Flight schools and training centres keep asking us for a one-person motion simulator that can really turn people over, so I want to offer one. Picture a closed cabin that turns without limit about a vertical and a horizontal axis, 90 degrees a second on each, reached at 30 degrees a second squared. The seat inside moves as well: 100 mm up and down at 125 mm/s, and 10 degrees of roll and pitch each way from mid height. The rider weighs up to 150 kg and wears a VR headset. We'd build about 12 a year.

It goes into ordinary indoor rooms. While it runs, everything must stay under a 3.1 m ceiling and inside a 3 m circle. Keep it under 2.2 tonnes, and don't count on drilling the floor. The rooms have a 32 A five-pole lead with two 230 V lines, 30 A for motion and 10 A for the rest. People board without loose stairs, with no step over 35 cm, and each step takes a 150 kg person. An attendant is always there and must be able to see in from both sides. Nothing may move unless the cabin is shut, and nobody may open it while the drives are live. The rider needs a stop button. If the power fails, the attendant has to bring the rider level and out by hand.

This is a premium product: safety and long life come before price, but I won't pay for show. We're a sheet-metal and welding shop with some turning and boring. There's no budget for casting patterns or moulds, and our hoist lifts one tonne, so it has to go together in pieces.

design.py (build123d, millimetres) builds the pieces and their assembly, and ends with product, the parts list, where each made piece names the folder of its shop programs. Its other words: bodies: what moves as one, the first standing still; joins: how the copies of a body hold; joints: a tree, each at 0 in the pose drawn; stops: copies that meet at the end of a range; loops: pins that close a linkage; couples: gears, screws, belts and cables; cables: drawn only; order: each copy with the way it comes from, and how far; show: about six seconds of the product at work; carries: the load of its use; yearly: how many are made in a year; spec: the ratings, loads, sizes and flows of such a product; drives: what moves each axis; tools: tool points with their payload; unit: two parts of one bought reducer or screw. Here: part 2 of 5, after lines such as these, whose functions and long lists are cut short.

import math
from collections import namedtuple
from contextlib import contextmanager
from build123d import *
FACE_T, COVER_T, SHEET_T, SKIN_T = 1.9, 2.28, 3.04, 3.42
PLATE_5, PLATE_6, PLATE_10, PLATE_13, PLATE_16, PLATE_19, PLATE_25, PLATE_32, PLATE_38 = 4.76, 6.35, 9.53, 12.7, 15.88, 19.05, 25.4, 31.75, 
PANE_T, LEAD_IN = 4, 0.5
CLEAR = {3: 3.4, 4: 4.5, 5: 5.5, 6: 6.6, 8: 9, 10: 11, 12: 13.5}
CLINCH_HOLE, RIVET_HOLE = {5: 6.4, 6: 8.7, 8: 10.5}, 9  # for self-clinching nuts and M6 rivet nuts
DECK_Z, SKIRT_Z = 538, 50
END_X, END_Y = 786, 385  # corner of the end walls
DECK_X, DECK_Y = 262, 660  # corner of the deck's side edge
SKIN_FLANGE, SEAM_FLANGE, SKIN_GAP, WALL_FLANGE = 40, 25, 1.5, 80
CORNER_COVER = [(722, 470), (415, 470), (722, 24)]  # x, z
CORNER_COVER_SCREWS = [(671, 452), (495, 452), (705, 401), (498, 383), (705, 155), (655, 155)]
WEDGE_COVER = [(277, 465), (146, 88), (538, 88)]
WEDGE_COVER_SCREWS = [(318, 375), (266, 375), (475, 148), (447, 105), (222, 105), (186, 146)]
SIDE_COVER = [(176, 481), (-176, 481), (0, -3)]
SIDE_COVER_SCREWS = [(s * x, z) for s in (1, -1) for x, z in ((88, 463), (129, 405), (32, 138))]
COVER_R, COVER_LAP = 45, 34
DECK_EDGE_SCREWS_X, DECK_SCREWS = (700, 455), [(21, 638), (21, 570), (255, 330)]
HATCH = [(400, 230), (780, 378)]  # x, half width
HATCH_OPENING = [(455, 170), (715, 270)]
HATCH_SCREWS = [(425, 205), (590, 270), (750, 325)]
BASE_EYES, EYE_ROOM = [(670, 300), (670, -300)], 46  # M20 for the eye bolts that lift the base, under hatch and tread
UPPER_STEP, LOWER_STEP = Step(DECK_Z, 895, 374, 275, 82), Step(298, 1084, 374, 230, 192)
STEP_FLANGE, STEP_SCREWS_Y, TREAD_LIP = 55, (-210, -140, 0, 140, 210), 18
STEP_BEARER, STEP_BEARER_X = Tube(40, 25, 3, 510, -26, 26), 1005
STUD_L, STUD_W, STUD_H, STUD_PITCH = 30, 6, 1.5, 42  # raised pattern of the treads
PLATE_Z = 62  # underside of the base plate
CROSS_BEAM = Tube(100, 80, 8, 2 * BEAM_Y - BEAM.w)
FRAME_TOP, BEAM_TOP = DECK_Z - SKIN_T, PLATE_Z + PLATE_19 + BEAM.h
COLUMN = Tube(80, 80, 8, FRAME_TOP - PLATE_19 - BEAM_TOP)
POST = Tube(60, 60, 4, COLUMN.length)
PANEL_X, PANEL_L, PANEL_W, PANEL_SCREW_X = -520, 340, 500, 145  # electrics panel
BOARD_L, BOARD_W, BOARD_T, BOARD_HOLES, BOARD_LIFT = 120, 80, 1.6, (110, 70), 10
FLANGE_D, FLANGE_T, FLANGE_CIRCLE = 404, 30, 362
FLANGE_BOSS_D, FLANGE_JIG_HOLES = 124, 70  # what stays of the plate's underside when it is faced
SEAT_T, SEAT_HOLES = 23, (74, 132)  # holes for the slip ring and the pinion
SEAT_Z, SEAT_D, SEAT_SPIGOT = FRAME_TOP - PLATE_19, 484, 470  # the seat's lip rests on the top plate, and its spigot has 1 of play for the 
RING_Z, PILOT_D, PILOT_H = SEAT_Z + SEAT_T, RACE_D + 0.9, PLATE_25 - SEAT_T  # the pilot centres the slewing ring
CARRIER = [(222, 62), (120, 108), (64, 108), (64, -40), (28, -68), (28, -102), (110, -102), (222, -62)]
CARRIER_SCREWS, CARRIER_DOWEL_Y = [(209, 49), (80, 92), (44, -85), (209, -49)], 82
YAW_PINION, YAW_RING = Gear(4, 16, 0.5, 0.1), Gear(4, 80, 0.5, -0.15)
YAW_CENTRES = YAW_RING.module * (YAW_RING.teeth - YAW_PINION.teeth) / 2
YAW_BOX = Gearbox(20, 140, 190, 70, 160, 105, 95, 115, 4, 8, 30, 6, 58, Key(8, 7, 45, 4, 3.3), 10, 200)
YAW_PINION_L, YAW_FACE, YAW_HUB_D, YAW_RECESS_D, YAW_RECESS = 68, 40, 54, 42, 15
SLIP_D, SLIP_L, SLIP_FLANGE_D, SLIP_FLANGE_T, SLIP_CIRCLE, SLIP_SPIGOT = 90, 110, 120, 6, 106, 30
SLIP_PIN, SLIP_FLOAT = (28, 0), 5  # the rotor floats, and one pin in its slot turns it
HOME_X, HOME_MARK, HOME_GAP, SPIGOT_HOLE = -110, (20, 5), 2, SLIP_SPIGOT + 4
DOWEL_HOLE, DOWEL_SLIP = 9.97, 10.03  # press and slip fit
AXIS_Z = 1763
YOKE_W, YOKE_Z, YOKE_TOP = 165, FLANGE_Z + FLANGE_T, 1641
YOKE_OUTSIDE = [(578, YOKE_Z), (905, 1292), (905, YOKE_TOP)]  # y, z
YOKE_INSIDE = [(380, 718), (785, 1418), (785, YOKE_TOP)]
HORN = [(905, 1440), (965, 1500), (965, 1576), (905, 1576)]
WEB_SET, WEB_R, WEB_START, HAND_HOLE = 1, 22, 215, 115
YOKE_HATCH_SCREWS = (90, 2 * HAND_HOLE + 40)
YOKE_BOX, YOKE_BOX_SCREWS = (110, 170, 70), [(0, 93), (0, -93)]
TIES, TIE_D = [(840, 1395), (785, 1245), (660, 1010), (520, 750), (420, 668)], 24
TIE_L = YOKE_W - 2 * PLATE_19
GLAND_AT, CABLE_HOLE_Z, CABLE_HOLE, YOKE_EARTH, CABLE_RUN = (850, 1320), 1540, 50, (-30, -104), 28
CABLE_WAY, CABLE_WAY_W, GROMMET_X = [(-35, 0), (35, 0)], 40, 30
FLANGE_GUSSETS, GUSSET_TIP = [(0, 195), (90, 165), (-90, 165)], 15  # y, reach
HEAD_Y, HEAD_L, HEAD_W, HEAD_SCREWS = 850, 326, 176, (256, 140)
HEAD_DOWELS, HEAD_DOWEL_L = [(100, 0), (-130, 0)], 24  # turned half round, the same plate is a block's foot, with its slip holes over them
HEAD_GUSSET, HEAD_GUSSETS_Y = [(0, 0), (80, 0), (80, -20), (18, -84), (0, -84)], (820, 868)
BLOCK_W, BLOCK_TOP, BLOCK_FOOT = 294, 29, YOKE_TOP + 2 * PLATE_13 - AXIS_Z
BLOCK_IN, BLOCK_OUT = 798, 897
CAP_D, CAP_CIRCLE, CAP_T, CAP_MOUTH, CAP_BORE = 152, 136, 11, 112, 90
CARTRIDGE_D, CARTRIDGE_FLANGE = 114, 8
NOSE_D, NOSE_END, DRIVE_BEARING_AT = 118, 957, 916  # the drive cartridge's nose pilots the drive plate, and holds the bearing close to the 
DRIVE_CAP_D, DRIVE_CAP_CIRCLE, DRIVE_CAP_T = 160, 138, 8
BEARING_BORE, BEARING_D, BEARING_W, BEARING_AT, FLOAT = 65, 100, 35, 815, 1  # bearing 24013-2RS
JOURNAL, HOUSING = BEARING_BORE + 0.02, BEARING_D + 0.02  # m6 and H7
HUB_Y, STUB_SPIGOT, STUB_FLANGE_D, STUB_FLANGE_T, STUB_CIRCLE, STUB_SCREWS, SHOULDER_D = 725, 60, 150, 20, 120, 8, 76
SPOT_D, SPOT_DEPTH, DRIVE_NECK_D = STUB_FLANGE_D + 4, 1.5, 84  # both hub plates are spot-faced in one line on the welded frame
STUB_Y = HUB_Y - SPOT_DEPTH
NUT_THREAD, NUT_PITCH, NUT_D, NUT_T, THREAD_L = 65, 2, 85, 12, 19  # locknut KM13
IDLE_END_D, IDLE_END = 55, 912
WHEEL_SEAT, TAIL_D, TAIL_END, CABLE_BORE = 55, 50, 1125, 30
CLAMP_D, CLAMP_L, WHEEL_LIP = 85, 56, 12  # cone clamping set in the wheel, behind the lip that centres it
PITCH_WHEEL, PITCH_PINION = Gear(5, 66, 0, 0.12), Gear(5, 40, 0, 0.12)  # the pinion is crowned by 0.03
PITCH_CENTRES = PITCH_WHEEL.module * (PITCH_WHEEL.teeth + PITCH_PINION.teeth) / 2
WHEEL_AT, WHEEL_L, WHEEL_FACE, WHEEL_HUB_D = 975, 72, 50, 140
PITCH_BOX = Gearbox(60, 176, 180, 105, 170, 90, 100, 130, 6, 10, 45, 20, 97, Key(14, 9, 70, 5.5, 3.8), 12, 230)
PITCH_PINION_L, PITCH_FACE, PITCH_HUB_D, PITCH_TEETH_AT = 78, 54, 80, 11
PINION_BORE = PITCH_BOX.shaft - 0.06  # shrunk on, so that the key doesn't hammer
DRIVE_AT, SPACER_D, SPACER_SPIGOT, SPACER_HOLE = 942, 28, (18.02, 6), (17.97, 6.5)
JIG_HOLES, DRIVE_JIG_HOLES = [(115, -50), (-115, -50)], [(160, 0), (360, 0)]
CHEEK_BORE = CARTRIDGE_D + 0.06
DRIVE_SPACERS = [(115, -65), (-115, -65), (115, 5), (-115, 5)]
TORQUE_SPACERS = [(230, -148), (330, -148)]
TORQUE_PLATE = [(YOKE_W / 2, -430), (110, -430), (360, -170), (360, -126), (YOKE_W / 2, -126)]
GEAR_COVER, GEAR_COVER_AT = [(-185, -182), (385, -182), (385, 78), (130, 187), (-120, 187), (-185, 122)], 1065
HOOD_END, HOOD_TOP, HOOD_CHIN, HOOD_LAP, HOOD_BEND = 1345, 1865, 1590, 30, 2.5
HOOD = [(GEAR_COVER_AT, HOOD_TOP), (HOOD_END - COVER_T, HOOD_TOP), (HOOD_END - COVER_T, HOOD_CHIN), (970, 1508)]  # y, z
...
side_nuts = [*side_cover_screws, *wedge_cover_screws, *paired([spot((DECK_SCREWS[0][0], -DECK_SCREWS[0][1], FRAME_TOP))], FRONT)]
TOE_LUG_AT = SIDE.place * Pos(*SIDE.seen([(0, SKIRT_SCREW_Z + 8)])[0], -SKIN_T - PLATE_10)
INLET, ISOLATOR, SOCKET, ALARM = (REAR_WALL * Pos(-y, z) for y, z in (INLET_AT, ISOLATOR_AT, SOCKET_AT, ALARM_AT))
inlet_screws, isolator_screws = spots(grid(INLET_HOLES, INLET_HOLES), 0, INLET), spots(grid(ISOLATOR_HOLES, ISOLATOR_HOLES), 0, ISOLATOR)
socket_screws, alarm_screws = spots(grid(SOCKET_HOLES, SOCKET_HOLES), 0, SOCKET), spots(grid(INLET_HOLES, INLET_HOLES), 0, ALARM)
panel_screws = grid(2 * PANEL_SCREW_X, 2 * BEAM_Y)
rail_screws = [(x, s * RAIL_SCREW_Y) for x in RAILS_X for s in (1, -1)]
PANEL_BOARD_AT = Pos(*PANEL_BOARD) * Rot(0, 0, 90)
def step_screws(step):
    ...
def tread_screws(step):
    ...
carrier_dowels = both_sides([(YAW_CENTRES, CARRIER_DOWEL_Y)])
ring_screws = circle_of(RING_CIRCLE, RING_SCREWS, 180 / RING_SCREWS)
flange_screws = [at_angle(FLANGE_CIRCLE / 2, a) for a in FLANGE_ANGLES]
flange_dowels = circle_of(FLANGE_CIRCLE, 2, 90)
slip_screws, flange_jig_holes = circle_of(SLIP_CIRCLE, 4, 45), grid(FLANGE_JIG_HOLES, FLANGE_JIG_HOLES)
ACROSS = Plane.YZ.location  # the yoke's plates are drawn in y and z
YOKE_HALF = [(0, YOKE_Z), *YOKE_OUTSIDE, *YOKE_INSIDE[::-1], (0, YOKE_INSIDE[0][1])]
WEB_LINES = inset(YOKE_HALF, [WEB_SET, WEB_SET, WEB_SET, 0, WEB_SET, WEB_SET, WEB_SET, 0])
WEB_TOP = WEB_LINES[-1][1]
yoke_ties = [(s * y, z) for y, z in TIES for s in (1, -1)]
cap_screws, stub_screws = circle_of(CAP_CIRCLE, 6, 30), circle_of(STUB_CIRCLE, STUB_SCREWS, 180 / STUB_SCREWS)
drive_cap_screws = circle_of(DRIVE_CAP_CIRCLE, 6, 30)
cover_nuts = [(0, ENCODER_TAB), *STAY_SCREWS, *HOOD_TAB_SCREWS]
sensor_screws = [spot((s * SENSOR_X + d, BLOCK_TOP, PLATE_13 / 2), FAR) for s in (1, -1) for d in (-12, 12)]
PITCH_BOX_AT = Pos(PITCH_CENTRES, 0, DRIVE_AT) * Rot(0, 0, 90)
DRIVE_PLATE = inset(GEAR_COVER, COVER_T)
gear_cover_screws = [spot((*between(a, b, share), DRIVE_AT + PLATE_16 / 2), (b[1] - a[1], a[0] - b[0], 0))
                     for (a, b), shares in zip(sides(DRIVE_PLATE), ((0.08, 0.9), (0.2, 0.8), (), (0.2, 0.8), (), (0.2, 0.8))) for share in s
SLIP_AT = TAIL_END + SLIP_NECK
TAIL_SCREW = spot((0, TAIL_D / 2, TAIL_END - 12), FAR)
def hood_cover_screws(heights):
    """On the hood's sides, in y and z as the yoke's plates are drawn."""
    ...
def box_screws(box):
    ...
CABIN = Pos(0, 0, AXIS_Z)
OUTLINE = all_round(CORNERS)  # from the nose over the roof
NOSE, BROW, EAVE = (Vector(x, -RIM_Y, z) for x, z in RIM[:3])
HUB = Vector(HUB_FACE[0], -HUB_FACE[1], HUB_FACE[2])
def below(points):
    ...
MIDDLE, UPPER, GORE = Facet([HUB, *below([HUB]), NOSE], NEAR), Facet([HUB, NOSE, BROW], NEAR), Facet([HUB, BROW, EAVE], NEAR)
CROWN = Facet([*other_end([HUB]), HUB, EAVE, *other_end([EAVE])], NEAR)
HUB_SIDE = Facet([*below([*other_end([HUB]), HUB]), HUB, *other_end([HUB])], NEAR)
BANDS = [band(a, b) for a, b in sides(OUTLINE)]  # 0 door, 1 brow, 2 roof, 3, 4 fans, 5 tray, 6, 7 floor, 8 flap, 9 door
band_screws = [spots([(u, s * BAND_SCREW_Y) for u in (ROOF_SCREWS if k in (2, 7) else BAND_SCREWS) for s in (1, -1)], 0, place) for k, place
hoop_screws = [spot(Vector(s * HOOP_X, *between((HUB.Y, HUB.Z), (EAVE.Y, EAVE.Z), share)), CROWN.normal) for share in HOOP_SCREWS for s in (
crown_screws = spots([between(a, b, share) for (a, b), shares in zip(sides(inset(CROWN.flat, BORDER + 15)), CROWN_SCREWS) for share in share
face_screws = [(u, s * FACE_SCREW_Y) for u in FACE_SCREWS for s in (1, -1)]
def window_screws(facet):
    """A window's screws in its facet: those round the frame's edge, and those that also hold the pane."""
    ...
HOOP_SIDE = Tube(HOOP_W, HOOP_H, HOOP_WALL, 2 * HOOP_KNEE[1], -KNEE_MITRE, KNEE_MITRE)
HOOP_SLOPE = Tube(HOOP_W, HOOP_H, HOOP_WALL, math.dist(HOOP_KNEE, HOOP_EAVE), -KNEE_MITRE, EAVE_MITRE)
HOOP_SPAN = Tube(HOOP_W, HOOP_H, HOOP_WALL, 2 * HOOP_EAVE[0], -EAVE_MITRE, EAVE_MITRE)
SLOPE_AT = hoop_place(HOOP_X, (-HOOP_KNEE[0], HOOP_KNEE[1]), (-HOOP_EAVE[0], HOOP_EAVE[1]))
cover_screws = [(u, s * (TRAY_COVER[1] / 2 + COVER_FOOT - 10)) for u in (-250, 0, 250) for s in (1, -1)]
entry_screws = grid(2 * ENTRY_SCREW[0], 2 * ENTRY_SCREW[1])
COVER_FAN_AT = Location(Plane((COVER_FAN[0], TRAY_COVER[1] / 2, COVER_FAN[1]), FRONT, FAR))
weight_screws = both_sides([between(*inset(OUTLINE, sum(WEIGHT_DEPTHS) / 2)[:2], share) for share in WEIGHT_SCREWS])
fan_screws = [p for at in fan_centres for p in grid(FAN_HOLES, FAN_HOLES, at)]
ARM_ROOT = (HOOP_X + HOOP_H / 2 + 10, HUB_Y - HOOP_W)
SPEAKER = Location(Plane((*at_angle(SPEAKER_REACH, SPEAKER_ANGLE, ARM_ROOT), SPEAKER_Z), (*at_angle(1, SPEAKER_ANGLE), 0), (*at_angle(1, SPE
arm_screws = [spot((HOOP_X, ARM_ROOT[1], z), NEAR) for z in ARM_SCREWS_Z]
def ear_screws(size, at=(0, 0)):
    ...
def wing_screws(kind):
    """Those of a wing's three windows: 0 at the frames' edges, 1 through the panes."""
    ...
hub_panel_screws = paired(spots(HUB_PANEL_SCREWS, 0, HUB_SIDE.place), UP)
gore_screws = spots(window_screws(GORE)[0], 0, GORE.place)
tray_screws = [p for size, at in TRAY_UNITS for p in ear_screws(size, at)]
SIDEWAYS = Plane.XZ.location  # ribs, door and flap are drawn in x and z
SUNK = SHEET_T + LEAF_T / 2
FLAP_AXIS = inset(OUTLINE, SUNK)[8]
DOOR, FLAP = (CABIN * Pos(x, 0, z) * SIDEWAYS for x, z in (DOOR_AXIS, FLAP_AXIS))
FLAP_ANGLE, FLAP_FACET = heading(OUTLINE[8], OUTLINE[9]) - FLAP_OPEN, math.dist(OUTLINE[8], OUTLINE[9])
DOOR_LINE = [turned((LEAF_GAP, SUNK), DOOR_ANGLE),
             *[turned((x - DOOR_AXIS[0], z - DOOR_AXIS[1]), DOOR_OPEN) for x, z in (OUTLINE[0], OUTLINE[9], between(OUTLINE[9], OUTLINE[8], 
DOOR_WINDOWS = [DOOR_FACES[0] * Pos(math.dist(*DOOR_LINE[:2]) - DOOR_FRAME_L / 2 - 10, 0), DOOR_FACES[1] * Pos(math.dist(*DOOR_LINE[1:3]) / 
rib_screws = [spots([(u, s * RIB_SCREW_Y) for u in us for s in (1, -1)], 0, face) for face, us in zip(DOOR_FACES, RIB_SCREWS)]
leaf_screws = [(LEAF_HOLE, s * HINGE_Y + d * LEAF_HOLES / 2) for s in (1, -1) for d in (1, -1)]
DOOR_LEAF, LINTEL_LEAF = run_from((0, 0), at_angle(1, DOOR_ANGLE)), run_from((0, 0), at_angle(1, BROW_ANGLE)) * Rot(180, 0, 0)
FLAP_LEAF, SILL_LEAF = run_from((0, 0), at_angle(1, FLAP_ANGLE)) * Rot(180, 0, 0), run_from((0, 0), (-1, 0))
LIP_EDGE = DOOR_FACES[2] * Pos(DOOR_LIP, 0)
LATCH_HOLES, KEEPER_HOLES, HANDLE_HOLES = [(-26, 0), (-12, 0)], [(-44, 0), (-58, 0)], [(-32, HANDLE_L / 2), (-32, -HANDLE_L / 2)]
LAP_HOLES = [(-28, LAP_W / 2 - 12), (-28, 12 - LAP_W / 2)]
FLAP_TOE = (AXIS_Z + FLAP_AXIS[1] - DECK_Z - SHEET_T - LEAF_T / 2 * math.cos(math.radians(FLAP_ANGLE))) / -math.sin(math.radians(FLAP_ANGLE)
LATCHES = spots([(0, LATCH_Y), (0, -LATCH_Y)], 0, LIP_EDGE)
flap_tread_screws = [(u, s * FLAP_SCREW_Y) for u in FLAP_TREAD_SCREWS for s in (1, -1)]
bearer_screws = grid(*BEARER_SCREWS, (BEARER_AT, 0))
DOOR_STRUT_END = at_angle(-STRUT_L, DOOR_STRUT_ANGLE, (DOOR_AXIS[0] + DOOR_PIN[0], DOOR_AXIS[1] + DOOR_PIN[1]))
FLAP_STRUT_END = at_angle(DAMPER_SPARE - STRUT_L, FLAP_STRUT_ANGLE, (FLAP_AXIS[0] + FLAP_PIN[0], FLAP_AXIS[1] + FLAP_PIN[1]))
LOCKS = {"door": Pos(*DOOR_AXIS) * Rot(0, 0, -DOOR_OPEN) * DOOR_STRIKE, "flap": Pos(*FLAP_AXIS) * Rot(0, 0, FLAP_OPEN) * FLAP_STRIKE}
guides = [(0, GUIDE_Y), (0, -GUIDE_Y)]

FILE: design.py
def make_cross_beam():
    with BuildPart() as part:
        add(tube_stock(CROSS_BEAM))
        drill([spot((0, CROSS_BEAM.w / 2, 0), FAR)], 6.5, 10)  # vent
    return part.part


def make_upright(tube):
    with BuildPart() as part:
        add(tube_stock(tube))
        drill([(0, 0, tube.h / 2)], 6.5, 12)  # vent
    return part.part


def make_column():
    return make_upright(COLUMN)


def make_post():
    return make_upright(POST)


def make_toe_lug():
    with BuildPart() as part:
        extrude(rectangle(120, 50, 4), PLATE_10)
        drill(toe_screws, 8, frame=TOE_LUG_AT)
    return part.part


def make_top_plate():
    with BuildPart() as part:
        extrude(outline(inset(DECK, [SKIN_FLANGE + 3, SKIN_FLANGE + 3, SKIN_FLANGE + 3, PLATE_5] * 2)), PLATE_19)
        drill([(0, 0)], SEAT_SPIGOT + 2)
        drill(each(HALVES, spots(BASE_EYES)), 20)
        extrude(outline([(-x, y) for x, y in both_sides(HATCH_OPENING)], 25), PLATE_19, mode=Mode.SUBTRACT)
        drill(each(HALVES, [*hatch_screws, *spots(both_sides(DECK_SCREWS[1:]))]), 8, 600)
    return part.part


def make_ring_seat():
    with BuildPart() as part:
        Cylinder(SEAT_SPIGOT / 2, SEAT_T, align=TOP)
        Cylinder(SEAT_D / 2, SEAT_T - PLATE_19, align=TOP)
        Cylinder(PILOT_D / 2, PILOT_H, align=BOTTOM)
        drill([*ring_screws, *CARRIER_SCREWS], 10)
        drill([(0, 0)], SEAT_HOLES[0])
        drill([(YAW_CENTRES, 0)], SEAT_HOLES[1])
        drill(slip_screws, 6)
        drill(carrier_dowels, DOWEL_SLIP)
        drill([(HOME_X, 0)], 12)  # M12 x 1
    return part.part


def make_yaw_carrier():
    with BuildPart() as part:
        extrude(outline(CARRIER, 8), PLATE_10)
        bore(from_below([(YAW_CENTRES, 0)]), YAW_BOX.spigot)
        drill(spots(box_screws(YAW_BOX), 0, Pos(YAW_CENTRES, 0)), CLEAR[YAW_BOX.screw])
        drill(CARRIER_SCREWS, CLEAR[10])
        drill(carrier_dowels, DOWEL_HOLE)
    return part.part


def end_wall():
    back = CORNER.normal * -SKIN_T
    corner = slant(END_X, 0) + back + (slant(0, 0) - slant(END_X, 0)) * (back.X / END_X)
    low, high = Vector(0, 0, PLATE_Z + PLATE_19 + 2), Vector(0, 0, FRAME_TOP - 12)
    face = [Vector(END_X, s * corner.Y, z) for s, z in ((1, SKIRT_Z), (1, FRAME_TOP - 8), (-1, FRAME_TOP - 8), (-1, SKIRT_Z))]
    near = flange(corner + low, corner + high, slant(0, 0) - slant(END_X, 0), WALL_FLANGE, 0)
    with BuildPart() as part:
        add(fold([face, near, [Vector(p.X, -p.Y, p.Z) for p in near]], PLATE_5, FRONT))
        drill(paired(wall_screws, FAR), CLINCH_HOLE[8], 10)
    return part.part


def make_front_wall():
    with BuildPart() as part:
        add(end_wall())
        drill([*step_screws(UPPER_STEP), *step_screws(LOWER_STEP)], CLINCH_HOLE[8], 10)
    return part.part


def make_rear_wall():
    with BuildPart() as part:
        add(end_wall())
        for place, d in ((INLET, 60), (ISOLATOR, 42), (SOCKET, 26), (ALARM, 42)):
            drill([place], d, 10, HALVES[1])
        drill([*inlet_screws, *isolator_screws, *socket_screws, *alarm_screws], 4, 10, HALVES[1])
        vents = [((-150, z), (150, z)) for z in range(340, 461, 24)]
        extrude(slots(vents, 8, Plane.YZ.offset(END_X)), -PLATE_5, mode=Mode.SUBTRACT)
    return part.part


# ================================================================ base skins, deck and steps
def cover_opening(facet, cover):
    return outline(inset(facet.seen(cover), COVER_LAP), 20, facet.plane)


def seam_flange(facet, face):
    """The stiffening flange along the seam, clear of deck and base plate."""
    a, b = next((p, q) for p, q in sides(face) if abs(p.Z - q.Z) > 300 and abs(p.X - q.X) > 300)
    return flange(a, b, -facet.normal, SEAM_FLANGE, 48)


def corner_skin(hand):
    face = CORNER.world(CORNER.trimmed(SKIN_GAP, BASE_SEAM))
    top = flange(*[p for p in face if p.Z > FRAME_TOP - 1], -CORNER.normal, SKIN_FLANGE)
    with BuildPart() as part:
        add(fold([face, top, seam_flange(CORNER, face)], SKIN_T, NEAR))
        extrude(cover_opening(CORNER, CORNER_COVER), -SKIN_T, mode=Mode.SUBTRACT)
        drill(corner_nuts, CLINCH_HOLE[8], 5)
        drill(wall_screws, CLEAR[8], 5)
        if hand < 0:
            mirror(about=Plane.YZ, mode=Mode.REPLACE)
    return part.part


def make_corner_skin_right():
    return corner_skin(1)


def make_corner_skin_left():
    return corner_skin(-1)


def make_side_skin():
    wedge = WEDGE.world(WEDGE.trimmed(SKIN_GAP, BASE_SEAM))
    seam = seam_flange(WEDGE, wedge)
    top = flange(*[p for p in SIDE.points if p.Z > FRAME_TOP - 1], FAR, SKIN_FLANGE)
    with BuildPart() as part:
        add(fold([SIDE.points, wedge, other_end(wedge), top, seam, other_end(seam)], SKIN_T, NEAR))
        extrude(cover_opening(SIDE, SIDE_COVER), -SKIN_T, mode=Mode.SUBTRACT)
        opening = extrude(cover_opening(WEDGE, WEDGE_COVER), -SKIN_T, mode=Mode.SUBTRACT)
        mirror(opening, Plane.YZ, mode=Mode.SUBTRACT)
        drill(side_nuts, CLINCH_HOLE[8], 5)
        drill([*skirt_screws, *toe_screws], CLEAR[8], 5)
    return part.part


def access_cover(facet, cover, screws):
    with BuildPart() as part:
        extrude(outline(facet.seen(cover), COVER_R), FACE_T)
        drill(facet.seen(screws), CLEAR[8])
    return part.part


def make_corner_cover():
    return access_cover(CORNER, CORNER_COVER, CORNER_COVER_SCREWS)


def make_wedge_cover():
    return access_cover(WEDGE, WEDGE_COVER, WEDGE_COVER_SCREWS)


def make_side_cover():
    return access_cover(SIDE, SIDE_COVER, SIDE_COVER_SCREWS)


def make_front_deck():
    with BuildPart() as part:
        extrude(outline(both_sides([(0.5, DECK_Y), (DECK_X, DECK_Y), (END_X, END_Y)])), SKIN_T)
        drill([(0, 0)], SEAT_D + 4)
        drill(BASE_EYES, EYE_ROOM)
        drill([*deck_screws, *hatch_screws], CLEAR[8], 600)
    return part.part


def make_rear_deck():
    with BuildPart() as part:
        add(make_front_deck())
        extrude(outline(both_sides(HATCH_OPENING), 25), SKIN_T, mode=Mode.SUBTRACT)
    return part.part


def make_deck_hatch():
    with BuildPart() as part:
        extrude(outline(both_sides(HATCH), 12), SKIN_T)
        drill(hatch_screws, CLEAR[8], 600)
    return part.part


def step_bracket(step):
    """A step, screwed to the front wall by its flange; the heels of its cheeks bear on that wall."""
    top = [Vector(x, y, step.z) for x, y in both_sides([(END_X, step.back_y), (step.nose - 8, step.nose_y)])]
    along = (top[1] - top[0]).normalized()
    root = top[0] + along * (SKIN_T * -along.Y / along.X)
    cheek = [root, top[1], top[1] + DOWN * 12, root + DOWN * step.drop]
    with BuildPart() as part:
        add(fold([top, cheek, [Vector(p.X, -p.Y, p.Z) for p in cheek], flange(top[3], top[0], DOWN, STEP_FLANGE, 72)], SKIN_T, UP))
        drill(step_screws(step), CLEAR[8], 5)
        drill(spots(tread_screws(step), step.z), CLINCH_HOLE[8], 5)
    return part.part


def make_upper_step():
    return step_bracket(UPPER_STEP)


def make_lower_step():
    return step_bracket(LOWER_STEP)


def make_step_bearer():
    return tube_stock(STEP_BEARER)


def tread_studs(shape, keep_off):
    """The raised pattern (x, y, angle), laid crosswise inside the shape and clear of the screws."""
    room, (x0, x1) = inset(shape, 24), (f(x for x, _ in shape) for f in (min, max))
    inside = lambda p: len({(b[0] - a[0]) * (p[1] - a[1]) > (b[1] - a[1]) * (p[0] - a[0]) for a, b in sides(room)}) == 1
    rows = int((x1 - x0 - 56) / STUD_PITCH)
    studs = [((x0 + x1 - 6 + (2 * i - rows) * STUD_PITCH) / 2, j * STUD_PITCH, 45 if (i + j) % 2 else -45) for i in range(rows + 1) for j in range(-9, 10)]
    return [s for s in studs if inside(s) and all(math.dist(s[:2], p) > 30 for p in keep_off)]


Tread = namedtuple("Tread", "shape screws screw keep_off")
TOES = [(FLAP_AXIS[0] + at_angle(FLAP_TOE, FLAP_ANGLE)[0], s * y) for s in (1, -1) for y in (DOOR_RIB_Y - 30, DOOR_RIB_Y - 5)]
DECK_TREAD = Tread(both_sides([*HATCH, (UPPER_STEP.nose, UPPER_STEP.nose_y)]), [*both_sides(HATCH_SCREWS), *tread_screws(UPPER_STEP)], 8, TOES)
STEP_TREAD = Tread(both_sides([(END_X + 1, LOWER_STEP.back_y), (LOWER_STEP.nose, LOWER_STEP.nose_y)]), tread_screws(LOWER_STEP), 8, [])
FLAP_TREAD = Tread(both_sides([(0, FLAP_TREAD_Y), (FLAP_TREAD_L, FLAP_TREAD_Y)]), [*flap_tread_screws, *bearer_screws], 6, [])


def tread_blank(tread):
    """Its underside lies on z = 0, with a lip turned down at the nose."""
    top = [Vector(x, y, SHEET_T) for x, y in inset(tread.shape, [-3.5 * (a[0] == b[0] == max(tread.shape)[0]) for a, b in sides(tread.shape)])]
    nose = [p for p in top if p.X > max(tread.shape)[0]]
    with BuildPart() as part:
        add(fold([top, flange(*nose, DOWN, TREAD_LIP, 0)], SHEET_T, UP))
        drill(tread.screws, CLEAR[tread.screw], 5)
    return part.part


def tread_plate(tread):
    with BuildPart() as stud:
        extrude(rectangle(STUD_L + 2 * STUD_H, STUD_W + 2 * STUD_H, STUD_W / 3 + STUD_H), STUD_H, taper=45)
    studs = [Pos(x, y) * Rot(0, 0, angle) for x, y, angle in tread_studs(tread.shape, [*tread.screws, *tread.keep_off])]
    with BuildPart() as part:
        add(tread_blank(tread))
        with Locations(*lifted(studs, SHEET_T)):
            add(stud.part)
        with Locations(*studs):
            add(stud.part, mode=Mode.SUBTRACT)
    return part.part


def make_deck_tread():
    return tread_plate(DECK_TREAD)


def make_step_tread():
    return tread_plate(STEP_TREAD)


def make_flap_tread():
    return tread_plate(FLAP_TREAD)


def make_tread_bearer():
    with BuildPart() as part:
        add(tube_stock(BEARER))
        drill(spots(grid(*BEARER_SCREWS[::-1]), BEARER.h / 2), RIVET_HOLE, 8)
    return part.part


def make_electrics_panel():
    with BuildPart() as part:
        extrude(rectangle(PANEL_L, PANEL_W, 8), SHEET_T)
        drill(panel_screws, CLEAR[6])
        drill(rail_screws, CLINCH_HOLE[5])
        drill(spots(grid(*BOARD_HOLES), 0, PANEL_BOARD_AT), 3)
    return part.part


def make_interlock_board():
    with BuildPart() as part:
        extrude(rectangle(BOARD_L, BOARD_W), BOARD_T)
        drill(grid(*BOARD_HOLES), 3.2)
    return part.part


# ================================================================ yaw drive and yoke
def make_yaw_pinion():
    r = YAW_BOX.shaft / 2
    with BuildPart() as part:
        revolve(profile([(0, 0), (YAW_HUB_D / 2, 0), (YAW_HUB_D / 2, YAW_PINION_L), (0, YAW_PINION_L)]))
        extrude(involute(YAW_PINION, YAW_PINION_L - YAW_FACE), YAW_FACE, dir=UP)
        revolve(profile([(0, 0), (r + 1, 0), (r, 1), (r, YAW_PINION_L), (0, YAW_PINION_L)]), mode=Mode.SUBTRACT)
        drill([(0, 0, YAW_PINION_L)], YAW_RECESS_D, YAW_RECESS)
        keyway(YAW_BOX.shaft, YAW_BOX.key)
    return part.part


def make_end_washer():
    with BuildPart() as part:
        Cylinder(WASHER_D / 2, PLATE_6, align=BOTTOM)
        drill([(0, 0)], CLEAR[10])
    return part.part


def make_yoke_flange():
    with BuildPart() as part:
        Cylinder(FLANGE_D / 2, FLANGE_T, align=BOTTOM)
        Cylinder(FLANGE_BOSS_D / 2, PLATE_32 - FLANGE_T, align=TOP)
        drill(flange_screws, CLEAR[10])
        drill([*flange_dowels, SLIP_PIN], DOWEL_HOLE)
        bore(from_below([(0, 0)], FLANGE_T - PLATE_32), SPIGOT_HOLE)
        drill(flange_jig_holes, CLEAR[6])
        tap(spots(YOKE_BOX_SCREWS, FLANGE_T), 5, 12)
        tap([(*YOKE_EARTH, FLANGE_T)], 6, 12)
        drill([(HOME_X, 0)], *HOME_MARK)  # mark for the home sensor
    return part.part


def make_front_cheek():
    near = [(-y, z) for y, z in YOKE_HALF[1:-1]][::-1]
    with BuildPart() as part:
        extrude(outline([*YOKE_OUTSIDE[:2], *HORN, YOKE_OUTSIDE[2], *YOKE_INSIDE[::-1], *near]), PLATE_19)
        drill(yoke_ties, CLEAR[12])
        drill(HOOD_SCREWS, 6)
    return part.part


def make_rear_cheek():
    with BuildPart() as part:
        add(make_front_cheek())
        drill([GLAND_AT], 25)  # M25 x 1.5
    return part.part


def make_tie_bar():
    with BuildPart() as part:
        revolve(profile([(0, 0), (TIE_D / 2 - 1, 0), (TIE_D / 2, 1), (TIE_D / 2, TIE_L - 1), (TIE_D / 2 - 1, TIE_L), (0, TIE_L)]))
        tap([(0, 0, 0), (0, 0, TIE_L)], 12, 24)
    return part.part


def make_idle_web():
    with BuildPart() as part:
        add(fold(strip([(WEB_START, WEB_LINES[0][1]), *WEB_LINES[1:4]], TIE_L / 2), PLATE_13, NEAR, WEB_R))
    return part.part


def make_drive_web():
    with BuildPart() as part:
        add(make_idle_web())
        drill([spot((WEB_LINES[3][0], CABLE_HOLE_Z, 0), FRONT)], CABLE_HOLE, 15)
    return part.part


def make_inner_web():
    with BuildPart() as part:
        add(fold(strip([(HAND_HOLE, WEB_TOP), *WEB_LINES[6:3:-1]], TIE_L / 2), PLATE_13, FAR, WEB_R))
        drill([spot((YOKE_HATCH_SCREWS[1] / 2, WEB_TOP, s * YOKE_HATCH_SCREWS[0] / 2), FAR) for s in (1, -1)], 6, 15)
    return part.part


def make_yoke_hatch():
    with BuildPart() as part:
        extrude(rectangle(TIE_L - 16, YOKE_HATCH_SCREWS[1] + 30, 8), SHEET_T)
        drill(grid(*YOKE_HATCH_SCREWS), CLEAR[6])
    return part.part


def flange_gusset(reach):
    high = YOKE_INSIDE[0][1] - YOKE_Z - 2
    with BuildPart() as part:
        extrude(outline([(0, 0), (reach - YOKE_W / 2, 0), (reach - YOKE_W / 2, GUSSET_TIP), (15, high), (0, high)]), PLATE_10 / 2, both=True)
    return part.part


def make_long_gusset():
    return flange_gusset(FLANGE_GUSSETS[0][1])


def make_short_gusset():
    return flange_gusset(FLANGE_GUSSETS[1][1])


def make_head_plate():
    with BuildPart() as part:
        extrude(rectangle(HEAD_L, HEAD_W, 5), PLATE_13)
        drill(grid(*HEAD_SCREWS), CLEAR[12])
        drill(HEAD_DOWELS, DOWEL_HOLE)
        drill(spots(HEAD_DOWELS, 0, HALVES[1]), DOWEL_SLIP)
        extrude(slots([CABLE_WAY], CABLE_WAY_W), PLATE_13, mode=Mode.SUBTRACT)
    return part.part


def make_head_gusset():
    with BuildPart() as part:
        extrude(outline(HEAD_GUSSET), PLATE_10)
    return part.part


def make_torque_plate():
    with BuildPart() as part:
        extrude(outline(TORQUE_PLATE), PLATE_13)
        drill(TORQUE_SPACERS, 12)
    return part.part


# ================================================================ pitch bearings and drive
def block_cheek(mouth):
    with BuildPart() as part:
        with BuildSketch():
            Polygon(*grid(BLOCK_W, BLOCK_TOP - BLOCK_FOOT, (0, (BLOCK_TOP + BLOCK_FOOT) / 2)), align=None)
            Circle(CAP_D / 2 + 4)
        extrude(amount=PLATE_13)
        bore(mouth, CHEEK_BORE)
    return part.part


def make_inner_cheek():
    with BuildPart() as part:
        add(block_cheek(from_below([(0, 0)])))
        tap(sensor_screws, 5, 10)
        drill(JIG_HOLES, CLEAR[6])
    return part.part


def make_idle_cheek():
    with BuildPart() as part:
        add(block_cheek([Pos(0, 0, PLATE_13)]))
        drill(cap_screws, 10)
    return part.part


def make_drive_cheek():
    with BuildPart() as part:
        add(make_idle_cheek())
        drill(DRIVE_SPACERS, 12)
    return part.part


def make_block_rib():
    half, high = (BLOCK_OUT - BLOCK_IN) / 2, BLOCK_TOP - BLOCK_FOOT
    with BuildPart() as part:
        extrude(outline(both_sides([(0, half + 28), (38, half + 28), (high, half + 4)])), PLATE_10)
    return part.part


def make_cartridge():
    seat, barrel, top, at = HOUSING / 2, CARTRIDGE_D / 2, CARTRIDGE_FLANGE, lambda y: y - BLOCK_OUT
    with BuildPart() as part:
        revolve(profile([(CAP_BORE / 2, at(BLOCK_IN - 2)), (barrel - 1, at(BLOCK_IN - 2)), (barrel, at(BLOCK_IN - 1)), (barrel, 0), (CAP_D / 2, 0), (CAP_D / 2, top),
                         (seat + 1, top), (seat, top - 1), (seat, at(BEARING_AT)), (CAP_BORE / 2, at(BEARING_AT))]))
        drill(cap_screws, 10.5, top + 1)
    return part.part


def make_drive_cartridge():
    seat, barrel, nose, top, at = HOUSING / 2, CARTRIDGE_D / 2, NOSE_D / 2 - 0.025, CARTRIDGE_FLANGE, lambda y: y - BLOCK_OUT
    with BuildPart() as part:
        revolve(profile([(CAP_BORE / 2, at(BLOCK_IN - 2)), (barrel - 1, at(BLOCK_IN - 2)), (barrel, at(BLOCK_IN - 1)), (barrel, 0), (DRIVE_CAP_D / 2, 0), (DRIVE_CAP_D / 2, top),
                         (nose, top), (nose, at(NOSE_END - 1)), (nose - 1, at(NOSE_END)), (seat + 1, at(NOSE_END)), (seat, at(NOSE_END - 1)), (seat, at(DRIVE_BEARING_AT)),
                         (CAP_BORE / 2, at(DRIVE_BEARING_AT))]))
        drill(cap_screws, 10.5, top + 1)
    return part.part


def make_hub_cap():
    spigot, reach = BEARING_D / 2 - 0.05, BLOCK_OUT + CARTRIDGE_FLANGE - BEARING_AT - BEARING_W - 2 * FLOAT
    with BuildPart() as part:
        revolve(profile([(CAP_BORE / 2, -reach), (spigot - 1, -reach), (spigot, 1 - reach), (spigot, 0), (CAP_D / 2, 0), (CAP_D / 2, CAP_T - 1), (CAP_D / 2 - 1, CAP_T),
                         (CAP_MOUTH / 2, CAP_T), (CAP_BORE / 2, 0)]))
        drill(cap_screws, 10.5)
    return part.part


def make_bearing_cap():
    spigot, rim, reach = BEARING_D / 2 - 0.05, DRIVE_CAP_D / 2, DRIVE_AT + PLATE_16 - DRIVE_BEARING_AT - BEARING_W
    with BuildPart() as part:  # its spigot is turned to suit the plate's thickness
        revolve(profile([(CAP_BORE / 2, 1 - reach), (CAP_BORE / 2 + 1, -reach), (spigot - 1, -reach), (spigot, 1 - reach), (spigot, 0), (rim, 0), (rim, DRIVE_CAP_T - 1),
                         (rim - 1, DRIVE_CAP_T), (CAP_BORE / 2, DRIVE_CAP_T)]))
        drill(drive_cap_screws, CLEAR[8])
    return part.part

def stub_root(neck_d):
    """The section of a stub shaft from its spigot to its neck (radius, z); z = 0 is the spot face of the hub plate."""
    spigot, rim, neck = STUB_SPIGOT / 2 - 0.02, STUB_FLANGE_D / 2, neck_d / 2
    return [(spigot - 1, -6), (spigot, -5), (spigot, 0), (rim, 0), (rim, STUB_FLANGE_T), (neck + 4, STUB_FLANGE_T), (neck, STUB_FLANGE_T + 4)]


def stub_journal(shoulder):
    """Shoulder, journal, relief and locknut thread."""
    start, z, thread = shoulder - STUB_Y, shoulder + BEARING_W - STUB_Y, NUT_THREAD / 2
    return [(SHOULDER_D / 2, start), (JOURNAL / 2, start), (JOURNAL / 2, z - 2), (JOURNAL / 2 - 1, z - 1), (thread - 1.6, z - 1), (thread - 1.6, z + 3), (thread, z + 3),
            (thread, z + THREAD_L - 2), (thread - 2, z + THREAD_L)]


def stub_step(d, start, end):
    """A plain length with a lead-in at its end."""
    return [(d / 2, start - STUB_Y), (d / 2, end - STUB_Y - 1), (d / 2 - 1, end - STUB_Y)]


IDLE_NUT, DRIVE_NUT = BEARING_AT + FLOAT + BEARING_W, DRIVE_BEARING_AT + BEARING_W
IDLE_STUB = [*stub_root(SHOULDER_D), *stub_journal(BEARING_AT + FLOAT), *stub_step(IDLE_END_D, IDLE_NUT + THREAD_L, IDLE_END)]
DRIVE_STUB = [*stub_root(DRIVE_NECK_D), (DRIVE_NECK_D / 2, DRIVE_BEARING_AT - STUB_Y - 8), (SHOULDER_D / 2, DRIVE_BEARING_AT - STUB_Y - 4), *stub_journal(DRIVE_BEARING_AT),
              (NUT_THREAD / 2 - 2, WHEEL_AT - STUB_Y), *stub_step(WHEEL_SEAT - 0.03, WHEEL_AT, WHEEL_AT + WHEEL_L), *stub_step(TAIL_D, WHEEL_AT + WHEEL_L, TAIL_END)]


def make_idle_stub():
    with BuildPart() as part:
        revolve(profile([(0, IDLE_STUB[0][1]), *IDLE_STUB, (0, IDLE_STUB[-1][1])]))
        drill(stub_screws, 12.5)
    return part.part


def make_drive_stub():
    with BuildPart() as part:
        revolve(profile([(CABLE_BORE / 2, DRIVE_STUB[0][1]), *DRIVE_STUB, (CABLE_BORE / 2, DRIVE_STUB[-1][1])]))
        drill(stub_screws, 12.5)
        drill([TAIL_SCREW], 6, 12, Pos(0, 0, STUB_Y))
    return part.part


def make_boarding_vane():
    start = math.degrees(math.atan2(BLOCK_TOP + SENSOR_H / 2, SENSOR_X))
    with BuildPart() as part:
        with BuildSketch():
            Polygon((0, 0), at_angle(VANE_R, start), at_angle(VANE_R, start + VANE_ARC), align=None)
            mirror(about=Plane.YZ)
            Circle(STUB_FLANGE_D / 2)
        extrude(amount=PLATE_5)
        drill([(0, 0)], SHOULDER_D + 10)
        drill(stub_screws, 12.5)
    return part.part


def make_pitch_wheel():
    seat, clamp = WHEEL_SEAT / 2, CLAMP_D / 2
    with BuildPart() as part:
        Cylinder(WHEEL_HUB_D / 2, WHEEL_L, align=BOTTOM)
        extrude(involute(PITCH_WHEEL), WHEEL_FACE, dir=UP)
        revolve(profile([(0, 0), (seat + LEAD_IN, 0), (seat, LEAD_IN), (seat, WHEEL_LIP), (clamp, WHEEL_LIP), (clamp, WHEEL_L - 1), (clamp + 1, WHEEL_L), (0, WHEEL_L)]), mode=Mode.SUBTRACT)
    return part.part


def make_pitch_pinion():
    r = PINION_BORE / 2
    with BuildPart() as part:
        Cylinder(PITCH_HUB_D / 2, PITCH_PINION_L, align=BOTTOM)
        extrude(involute(PITCH_PINION, PITCH_TEETH_AT), PITCH_FACE, dir=UP)
        revolve(profile([(0, 0), (r + 1, 0), (r, 1), (r, PITCH_PINION_L), (0, PITCH_PINION_L)]), mode=Mode.SUBTRACT)
        keyway(PINION_BORE, PITCH_BOX.key)
    return part.part


def make_pinion_washer():
    with BuildPart() as part:
        Cylinder(PITCH_BOX.shaft / 2 + 9, PLATE_6, align=BOTTOM)
        drill([(0, 0)], CLEAR[12])
    return part.part


def make_drive_spacer():
    hole, r, spigot, length = 6.5, SPACER_D / 2, SPACER_SPIGOT[0] / 2, DRIVE_AT - BLOCK_OUT
    end = length + SPACER_SPIGOT[1]
    with BuildPart() as part:
        revolve(profile([(hole + 0.5, 0), (r - 0.5, 0), (r, 0.5), (r, length), (spigot, length), (spigot, end - 0.5), (spigot - 0.5, end), (hole, end), (hole, 0.5)]))
    return part.part


def make_drive_plate():
    with BuildPart() as part:
        extrude(outline(DRIVE_PLATE), PLATE_16)
        bore(from_below([(0, 0)]), NOSE_D)
        bore(from_below([(PITCH_CENTRES, 0)]), PITCH_BOX.spigot)
        drill(spots(box_screws(PITCH_BOX), 0, PITCH_BOX_AT), CLEAR[PITCH_BOX.screw], 1000)
        drill([*DRIVE_SPACERS, *TORQUE_SPACERS], CLEAR[12])
        drill([*DRIVE_SPACERS, *TORQUE_SPACERS], *SPACER_HOLE)
        drill(drive_cap_screws, 8)
        drill(DRIVE_JIG_HOLES, CLEAR[6])
        tap(gear_cover_screws, 6, 14, Pos(0, 0, DRIVE_AT))
    return part.part


def make_gear_cover():
    face, eye = [Vector(x, y, 0) for x, y in GEAR_COVER], (PITCH_CENTRES, 0)
    ends = lambda a, b, cut: (between(a, b, cut), between(b, a, cut))
    hexagon = lambda r, cut: [ends(a, b, cut) for a, b in sides([at_angle(r, 30 + 60 * k, eye) for k in range(6)])]
    louvres = [((x, -95), (x, high)) for x, high in ((102, 70), (128, 60), (154, 48), (180, 36))]
    louvres += [((x, y), at_angle(110, -23, (x, y))) for x, y in ((110, 100), (122, 124), (134, 146))]
    with BuildPart() as part:
        add(fold([face, *[flange(a, b, DOWN, GEAR_COVER_AT - DRIVE_AT, 6) for a, b in sides(face)]], COVER_T, UP))
        drill([(0, 0)], TAIL_D + 6, 5)
        drill(cover_nuts, CLINCH_HOLE[5], 5)
        drill(gear_cover_screws, CLEAR[6], 5, Pos(0, 0, GEAR_COVER_AT))
        extrude(slots([*louvres, *hexagon(58, 0.17), *hexagon(34, 0.28)], 8), -COVER_T, mode=Mode.SUBTRACT)
        drill([eye], 10, 5)
    return part.part


STAY_AT = Location(Plane((0, 0, GEAR_COVER_AT), UP, REAR))


def make_slip_ring_stay():
    reach, half = SLIP_AT - GEAR_COVER_AT + SHEET_T, SLIP_FLANGE_D / 2 + 5
    with BuildPart() as part:
        add(fold(strip([(reach, half), (reach, -half - 7), (SHEET_T, -half - 7), (SHEET_T, STAY_SCREWS[0][1] - 12)], half), SHEET_T, FRONT))
        drill([Pos(0, 0, SLIP_AT)], SLIP_D + 1, 5, STAY_AT)
        drill(spots(slip_screws, SLIP_AT), CLEAR[6], 5, STAY_AT)
        drill(spots(STAY_SCREWS, GEAR_COVER_AT), CLEAR[5], 5, STAY_AT)
    return part.part


def make_hood_strip():
    y, z = HOOD[0][0] + COVER_T, HOOD[0][1]
    with BuildPart() as part:
        add(fold(strip([(y, z + HOOD_TAB), (y, z), *HOOD[1:]], YOKE_W / 2), COVER_T, FRONT))
        drill([spot((y, AXIS_Z + up, x), FRONT) for x, up in HOOD_TAB_SCREWS], CLEAR[5], 5)
        for up, high in HOOD_OPENINGS:
            extrude(rectangle(high, YOKE_W - 50, 8, Plane.YZ.offset(HOOD_END), (up, 0)), -3 * COVER_T, mode=Mode.SUBTRACT)
    return part.part


def make_hood_side():
    shelf, root = HORN[2][1], HORN[0][0] + 10
    with BuildPart() as part:
        extrude(outline(inset([*HOOD, (root, HOOD[-1][1] - 12), (root, shelf), (GEAR_COVER_AT, shelf)], [0, COVER_T, *[0] * 5])), COVER_T)
        drill(HOOD_SCREWS, CLEAR[6])
        drill(hood_cover_screws(UPPER_COVER_SCREWS + LOWER_COVER_SCREWS), CLINCH_HOLE[5], YOKE_W)
    return part.part


def hood_cover(face, side, screws):
    """A cover over the hood's end: half its face (z, half width), and the side that laps the hood (how far back, z)."""
    half = YOKE_W / 2 + 2 * COVER_T
    laps = [[Vector(HOOD_END - back, z, s * half) for back, z in side] for s in (1, -1)]
    with BuildPart() as part:
        add(fold([[Vector(HOOD_END, z, x) for z, x in both_sides(face(half))], *laps], COVER_T, FRONT, HOOD_BEND))
        drill(hood_cover_screws(screws), CLEAR[5], 5)
    return part.part


def make_upper_hood_cover():
    top, seam, tail = HOOD_TOP - 5, HOOD_SEAM[0][0], UPPER_COVER_SCREWS[-1] - 11
    return hood_cover(lambda half: [(top, half), (seam, half), *HOOD_SEAM], [(0, top), (0, seam), (9, seam), (9, tail), (HOOD_LAP, tail), (HOOD_LAP, top)], UPPER_COVER_SCREWS)


def make_lower_hood_cover():
    top, low, corner = LOWER_COVER_TOP, HOOD_CHIN + 3, 4
    face = lambda half: [(top, half - 4 * corner), (top - corner, half - 2 * corner), (top - corner, half), (low + corner, half), (low + corner, half - 2 * corner), (low, half - 4 * corner)]
    return hood_cover(face, [(0, top - corner), (0, low + corner), (HOOD_LAP, low + corner), (HOOD_LAP, top - corner)], LOWER_COVER_SCREWS)


# ================================================================ cabin frame
def make_hoop_side():
    with BuildPart() as part:
        add(tube_stock(HOOP_SIDE))
        drill([spot((z, -HOOP_W / 2, 0), NEAR) for z in ARM_SCREWS_Z], RIVET_HOLE, 10)
        drill([spot((s * z, HOOP_W / 2, 0), FAR) for z in OVER_HOOP for s in (1, -1)], RIVET_HOLE, 10)
    return part.part


def make_hoop_span():
    return tube_stock(HOOP_SPAN)


def make_hoop_slope():
    with BuildPart() as part:
        add(tube_stock(HOOP_SLOPE))
        drill(hoop_screws[::2], RIVET_HOLE, 12, SLOPE_AT)
    return part.part


def make_hub_plate():
    with BuildPart() as part:
        extrude(rectangle(2 * HOOP_X - HOOP_H, HUB_PLATE_H), PLATE_19)
        drill([(0, 0, PLATE_19)], SPOT_D, SPOT_DEPTH)
        bore([Pos(0, 0, PLATE_19 - SPOT_DEPTH)], STUB_SPIGOT)
        drill(stub_screws, 12)
        drill(both_sides(BOX_SCREWS), 5)
        drill([(CABIN_EARTH_X, BOX_SCREWS[0][1])], 6)
        drill([p for x, z in OVER_HUB for p in grid(2 * x, 2 * z)], RIVET_HOLE)
    return part.part


def make_floor_plate():
    with BuildPart() as part:
        extrude(outline(both_sides(FLOOR), 10), PLATE_10)
        drill([(PIVOT_X, y) for _, y in guides], WASHER_D + 16)
        drill([(x, y) for x, y, _ in FLOOR_CLIPS], 6)
    return part.part


def make_roof_plate():
    with BuildPart() as part:
        extrude(rectangle(*ROOF_PLATE, 10), PLATE_13)
        drill(CABIN_EYES, 16)
        drill(ear_screws(LINK_BOX, (LINK_X, 0)), 5)
    return part.part


def make_balance_weight():
    outer, inner = (both_sides([between(*inset(OUTLINE, depth)[:2], share) for share in (WEIGHT_REACH, 0)]) for depth in WEIGHT_DEPTHS)
    with BuildPart() as part:
        extrude(outline([*outer, *inner[::-1]], 6), PLATE_38)
        tap(weight_screws, 8, 22)
    return part.part


def make_side_rib():
    def half(depth):
        line = inset(OUTLINE, depth)
        return both_sides([(RIB_START, line[2][1]), line[2], line[1], (line[0][0], 0)])
    with BuildPart() as part:
        extrude(outline([*half(2 * SHEET_T), *half(2 * SHEET_T + RIB_DEPTH)[::-1]]), PLATE_6)
        drill([DOOR_STRUT_END], 6)
        drill(weight_screws, CLEAR[8])
        drill(each(LOCKS.values(), spots(LOCK_HOLES)), 6)
    return part.part


def make_hinge_bar():
    with BuildPart() as part:
        extrude(rectangle(LINTEL_W, 2 * JAMB_Y, at=(LINTEL_FROM + LINTEL_W / 2, 0)), PLATE_10)
        drill(leaf_screws, 6)
    return part.part


def make_tray():
    with BuildPart() as part:
        extrude(rectangle(TRAY_L, 2 * JAMB_Y), SHEET_T)
        drill([*tray_screws, *cover_screws, *entry_screws], CLINCH_HOLE[5])
        drill(grid(*BOARD_HOLES, TRAY_BOARD), 3)
    return part.part


def make_tray_cover():
    length, half, high = TRAY_COVER[0], TRAY_COVER[1] / 2, TRAY_COVER[2]
    vents = [((x, 50), (x, high - 50)) for x in range(-200, 241, 20)]
    with BuildPart() as part:
        with Locations(ACROSS):
            add(fold(hat([(FACE_T, half + COVER_FOOT), (FACE_T, half), (high, half)], length), FACE_T, FAR))
        extrude(slots(vents, 4, Plane.XZ.offset(half)), -FACE_T, mode=Mode.SUBTRACT)
        extrude(slots(fan_slots(0), 4, Plane(COVER_FAN_AT)), -FACE_T, mode=Mode.SUBTRACT)
        drill(spots(grid(FAN_HOLES, FAN_HOLES), 0, COVER_FAN_AT), CLEAR[4], 5)
        drill(cover_screws, CLEAR[5], 5)
    return part.part


def make_cover_end():
    half, high, notch = TRAY_COVER[1] / 2 - FACE_T, TRAY_COVER[2] - FACE_T, (ENTRY[1] / 2 + 0.5, ENTRY[2] + 0.5)
    with BuildPart() as part:
        extrude(outline([(y, z) for z, y in both_sides([(high, half - 3), (high - 3, half), (0.5, half), (0.5, notch[0]), notch[::-1]])]), FACE_T)
    return part.part


def make_strut_lug():
    high = FLAP_STRUT_END[1] - FLOOR_TOP
    with BuildPart() as part:
        with BuildSketch():
            Polygon((-30, -high), (30, -high), (15, 0), (-15, 0), align=None)
            Circle(15)
            Circle(3, mode=Mode.SUBTRACT)
        extrude(amount=PLATE_10)
    return part.part


def make_speaker_arm():
    (x, y), tip = ARM_ROOT, at_angle(SPEAKER_REACH + 62, SPEAKER_ANGLE, ARM_ROOT)
    root = [Vector(x, y, z) for z in ARM_FOOT]
    with BuildPart() as part:
        add(fold([[*root, *[p + REAR * (HOOP_H + 10) for p in root[::-1]]], [*root, Vector(*tip, SPEAKER_Z + 20), Vector(*tip, SPEAKER_Z - 20)]], PLATE_6, FAR))
        drill(arm_screws, CLEAR[6], 8)
        drill(spots(SPEAKER_HOLES, 0, SPEAKER), CLEAR[5], 8)
    return part.part


# ================================================================ cabin shell
def rim_flange(a, b, inward=FAR):
    return flange(a, b, inward, RIM_Y - JAMB_Y)


def rim_holes(k):
    return [place for place in band_screws[k] if place.position.Y < 0]


def make_centre_strip():
    crown = CROWN.world(CROWN.butted(SHEET_T, GORE, Facet(other_end(GORE.points), NEAR)))
    middle = HUB_SIDE.world(HUB_SIDE.butted(SHEET_T, MIDDLE, Facet(other_end(MIDDLE.points), NEAR)))
    eave = rim_flange(EAVE, *other_end([EAVE]))
    with BuildPart() as part:
        add(fold([middle, crown, below(crown), eave, below(eave)], SHEET_T, NEAR))
        drill([HUB_SIDE.place], STUB_FLANGE_D + 4, 5)
        drill([*hub_panel_screws, *crown_screws], CLINCH_HOLE[5], 5)
        drill(paired(hoop_screws, UP), CLEAR[6], 5)
        drill(paired(rim_holes(2), UP), CLINCH_HOLE[6], 8)
    return part.part


def make_wing():
    middle = MIDDLE.world(blunt(MIDDLE.butted(SHEET_T, HUB_SIDE)))
    upper = UPPER.world(blunt(UPPER.butted(SHEET_T, GORE)))
    rim = rim_flange(NOSE, BROW)
    with BuildPart() as part:
        add(fold([middle, upper, below(upper), rim, below(rim)], SHEET_T, NEAR))
        for facet in (MIDDLE, UPPER):
            window = extrude(outline(inset(facet.flat, BORDER + FRAME_W - 3), FACE_R + 3, facet.plane), -SHEET_T, mode=Mode.SUBTRACT)
        mirror(window, Plane.XY, mode=Mode.SUBTRACT)
        drill(wing_screws(0), CLINCH_HOLE[5], 5)
        drill(wing_screws(1), CLEAR[5], 5)
        drill(paired(rim_holes(0), UP), CLINCH_HOLE[6], 8)
    return part.part


def gore(hand, screws=()):
    with BuildPart() as part:
        add(fold([GORE.world(blunt(GORE.butted(SHEET_T, UPPER, CROWN))), rim_flange(BROW, EAVE)], SHEET_T, NEAR))
        drill(rim_holes(1), CLINCH_HOLE[6], 8)
        if screws:
            drill(screws, CLINCH_HOLE[5], 5)
        if hand < 0:
            mirror(about=Plane.YZ, mode=Mode.REPLACE)
    return part.part


def make_gore_right():
    return gore(1)


def make_gore_left():
    return gore(-1)


def make_upper_gore_right():
    return gore(1, gore_screws)


def make_upper_gore_left():
    return gore(-1, gore_screws)


def facet_panel(facet, screws, window=False):
    with BuildPart() as part:
        extrude(outline(inset(facet.flat, BORDER), FACE_R), FACE_T)
        if window:
            extrude(outline(inset(facet.flat, BORDER + FRAME_W), FACE_R), FACE_T, mode=Mode.SUBTRACT)
        drill(screws, CLEAR[5])
    return part.part


def make_middle_frame():
    return facet_panel(MIDDLE, sum(window_screws(MIDDLE), []), True)


def make_outer_frame():
    return facet_panel(UPPER, sum(window_screws(UPPER), []), True)


def make_side_hatch():
    return facet_panel(UPPER, sum(window_screws(UPPER), []))


def make_gore_panel():
    return facet_panel(GORE, window_screws(GORE)[0])


def make_crown_panel():
    with BuildPart() as part:
        add(facet_panel(CROWN, [CROWN.place.inverse() * place for place in crown_screws]))
        drill(hoop_screws, CLEAR[6], frame=CROWN.place)
    return part.part


def make_hub_panel():
    with BuildPart() as part:
        extrude(rectangle(2 * (HUB.X - BORDER), HUB_PANEL[1] - HUB_PANEL[0], 14, at=(0, sum(HUB_PANEL) / 2)), FACE_T)
        drill(HUB_PANEL_SCREWS, CLEAR[5])
    return part.part


def pane(facet):
    with BuildPart() as part:
        extrude(outline(inset(facet.flat, BORDER + FRAME_W - 28), FACE_R), PANE_T)
        drill(window_screws(facet)[1], 6.5)
    return part.part


def make_middle_pane():
    return pane(MIDDLE)


def make_outer_pane():
    return pane(UPPER)


def band_sheet(length, screws, short=0):
    with BuildPart() as part:
        extrude(rectangle(length - short, 2 * BAND_Y, at=(-short / 2, 0)), -SHEET_T)
        drill([(u, s * BAND_SCREW_Y) for u in screws for s in (1, -1)], CLEAR[6])
    return part.part


def fan_slots(y, r=52):
    return [((u, y - math.sqrt(r ** 2 - u ** 2)), (u, y + math.sqrt(r ** 2 - u ** 2))) for u in range(-44, 45, 11)]


def grille(t):
    """Finger-safe slots over both fans."""
    extrude(slots([*fan_slots(FAN_Y), *fan_slots(-FAN_Y)], 6), t, both=True, mode=Mode.SUBTRACT)


def make_band_panel():
    return band_sheet(BAND_L, BAND_SCREWS)


def make_top_band_panel():
    with BuildPart() as part:
        add(make_band_panel())
        drill(face_screws, CLINCH_HOLE[5])
    return part.part


def make_roof_panel():
    with BuildPart() as part:
        add(band_sheet(2 * CORNERS[2][0] - 3, ROOF_SCREWS))
        drill(face_screws, CLINCH_HOLE[5])
    return part.part


def make_floor_panel():
    with BuildPart() as part:
        add(band_sheet(2 * CORNERS[2][0] - 3, ROOF_SCREWS, LEAF_GAP))
        drill(spots(leaf_screws, 0, FLAP * SILL_LEAF), CLEAR[6], frame=CABIN * BANDS[7])
        extrude(slots([((u, -200), (u, 200)) for u in (-280, -260, -240, -220)], 8), -SHEET_T, mode=Mode.SUBTRACT)  # air outlet
    return part.part


def make_fan_panel():
    with BuildPart() as part:
        add(make_top_band_panel())
        grille(SHEET_T)
        drill(fan_screws, CLEAR[4])
    return part.part


def make_band_face():
    with BuildPart() as part:
        extrude(rectangle(BAND_L - 2 * BORDER, 2 * BAND_FACE_Y, FACE_R), FACE_T)
        drill(face_screws, CLEAR[5])
    return part.part


def make_roof_face():
    with BuildPart() as part:
        extrude(rectangle(2 * (CORNERS[2][0] - BORDER), 2 * BAND_FACE_Y, FACE_R), FACE_T)
        drill(face_screws, CLEAR[5])
    return part.part


def make_fan_face():
    with BuildPart() as part:
        add(make_band_face())
        grille(FACE_T)
        drill(fan_screws, CLEAR[4])
    return part.part


JAMB_W = BAND_Y - DOOR_Y - 3
JAMB_AT = Pos(0, JAMB_W / 2 - BAND_Y, 0) * SIDEWAYS


def make_jamb_strip():
    line = [between(OUTLINE[1], OUTLINE[0], 0.004), OUTLINE[0], OUTLINE[9], between(OUTLINE[9], OUTLINE[8], 0.996)]
    with BuildPart() as part:
        add(fold(strip(line, JAMB_W / 2), SHEET_T, FRONT))
        drill([place for k in (0, 9, 8) for place in rim_holes(k)], CLEAR[6], 5, JAMB_AT)
    return part.part


# ================================================================ door and step flap
DOOR_GLASS = (DOOR_FRAME_L - 2 * FRAME_W, 2 * (DOOR_FRAME_Y - FRAME_W - 4))


def make_door_skin():
    with BuildPart() as part:
        add(fold(strip(DOOR_LINE, DOOR_Y), SHEET_T, FAR))
        for window in DOOR_WINDOWS:
            extrude(rectangle(*DOOR_GLASS, FACE_R, Plane(window)), -SHEET_T, mode=Mode.SUBTRACT)
        drill([*sum(rib_screws, []), *spots(leaf_screws, SUNK, DOOR_LEAF), *spots(HANDLE_HOLES, 0, LIP_EDGE), *each(LATCHES, spots(LAP_HOLES))], CLEAR[6], 5)
        drill(each(LATCHES, spots(LATCH_HOLES)), CLEAR[5], 5)
    return part.part


def make_lap_plate():
    with BuildPart() as part:
        extrude(outline(both_sides([(x, LAP_W / 2) for x in LAP_PLATE]), 6), SHEET_T)
        drill(LAP_HOLES, CLEAR[6])
        drill(LATCH_HOLES, CLEAR[5])
    return part.part


def door_frame(k):
    with BuildPart() as part:
        extrude(rectangle(DOOR_FRAME_L, 2 * DOOR_FRAME_Y, FACE_R), FACE_T)
        extrude(rectangle(*DOOR_GLASS, FACE_R), FACE_T, mode=Mode.SUBTRACT)
        drill(rib_screws[k], CLEAR[6], frame=DOOR_WINDOWS[k])
    return part.part


def make_upper_door_frame():
    return door_frame(0)


def make_lower_door_frame():
    return door_frame(1)


def make_door_pane():
    with BuildPart() as part:
        extrude(rectangle(DOOR_GLASS[0] + 50, 2 * (DOOR_RIB_Y - SHEET_T - 3), FACE_R), PANE_T)
    return part.part
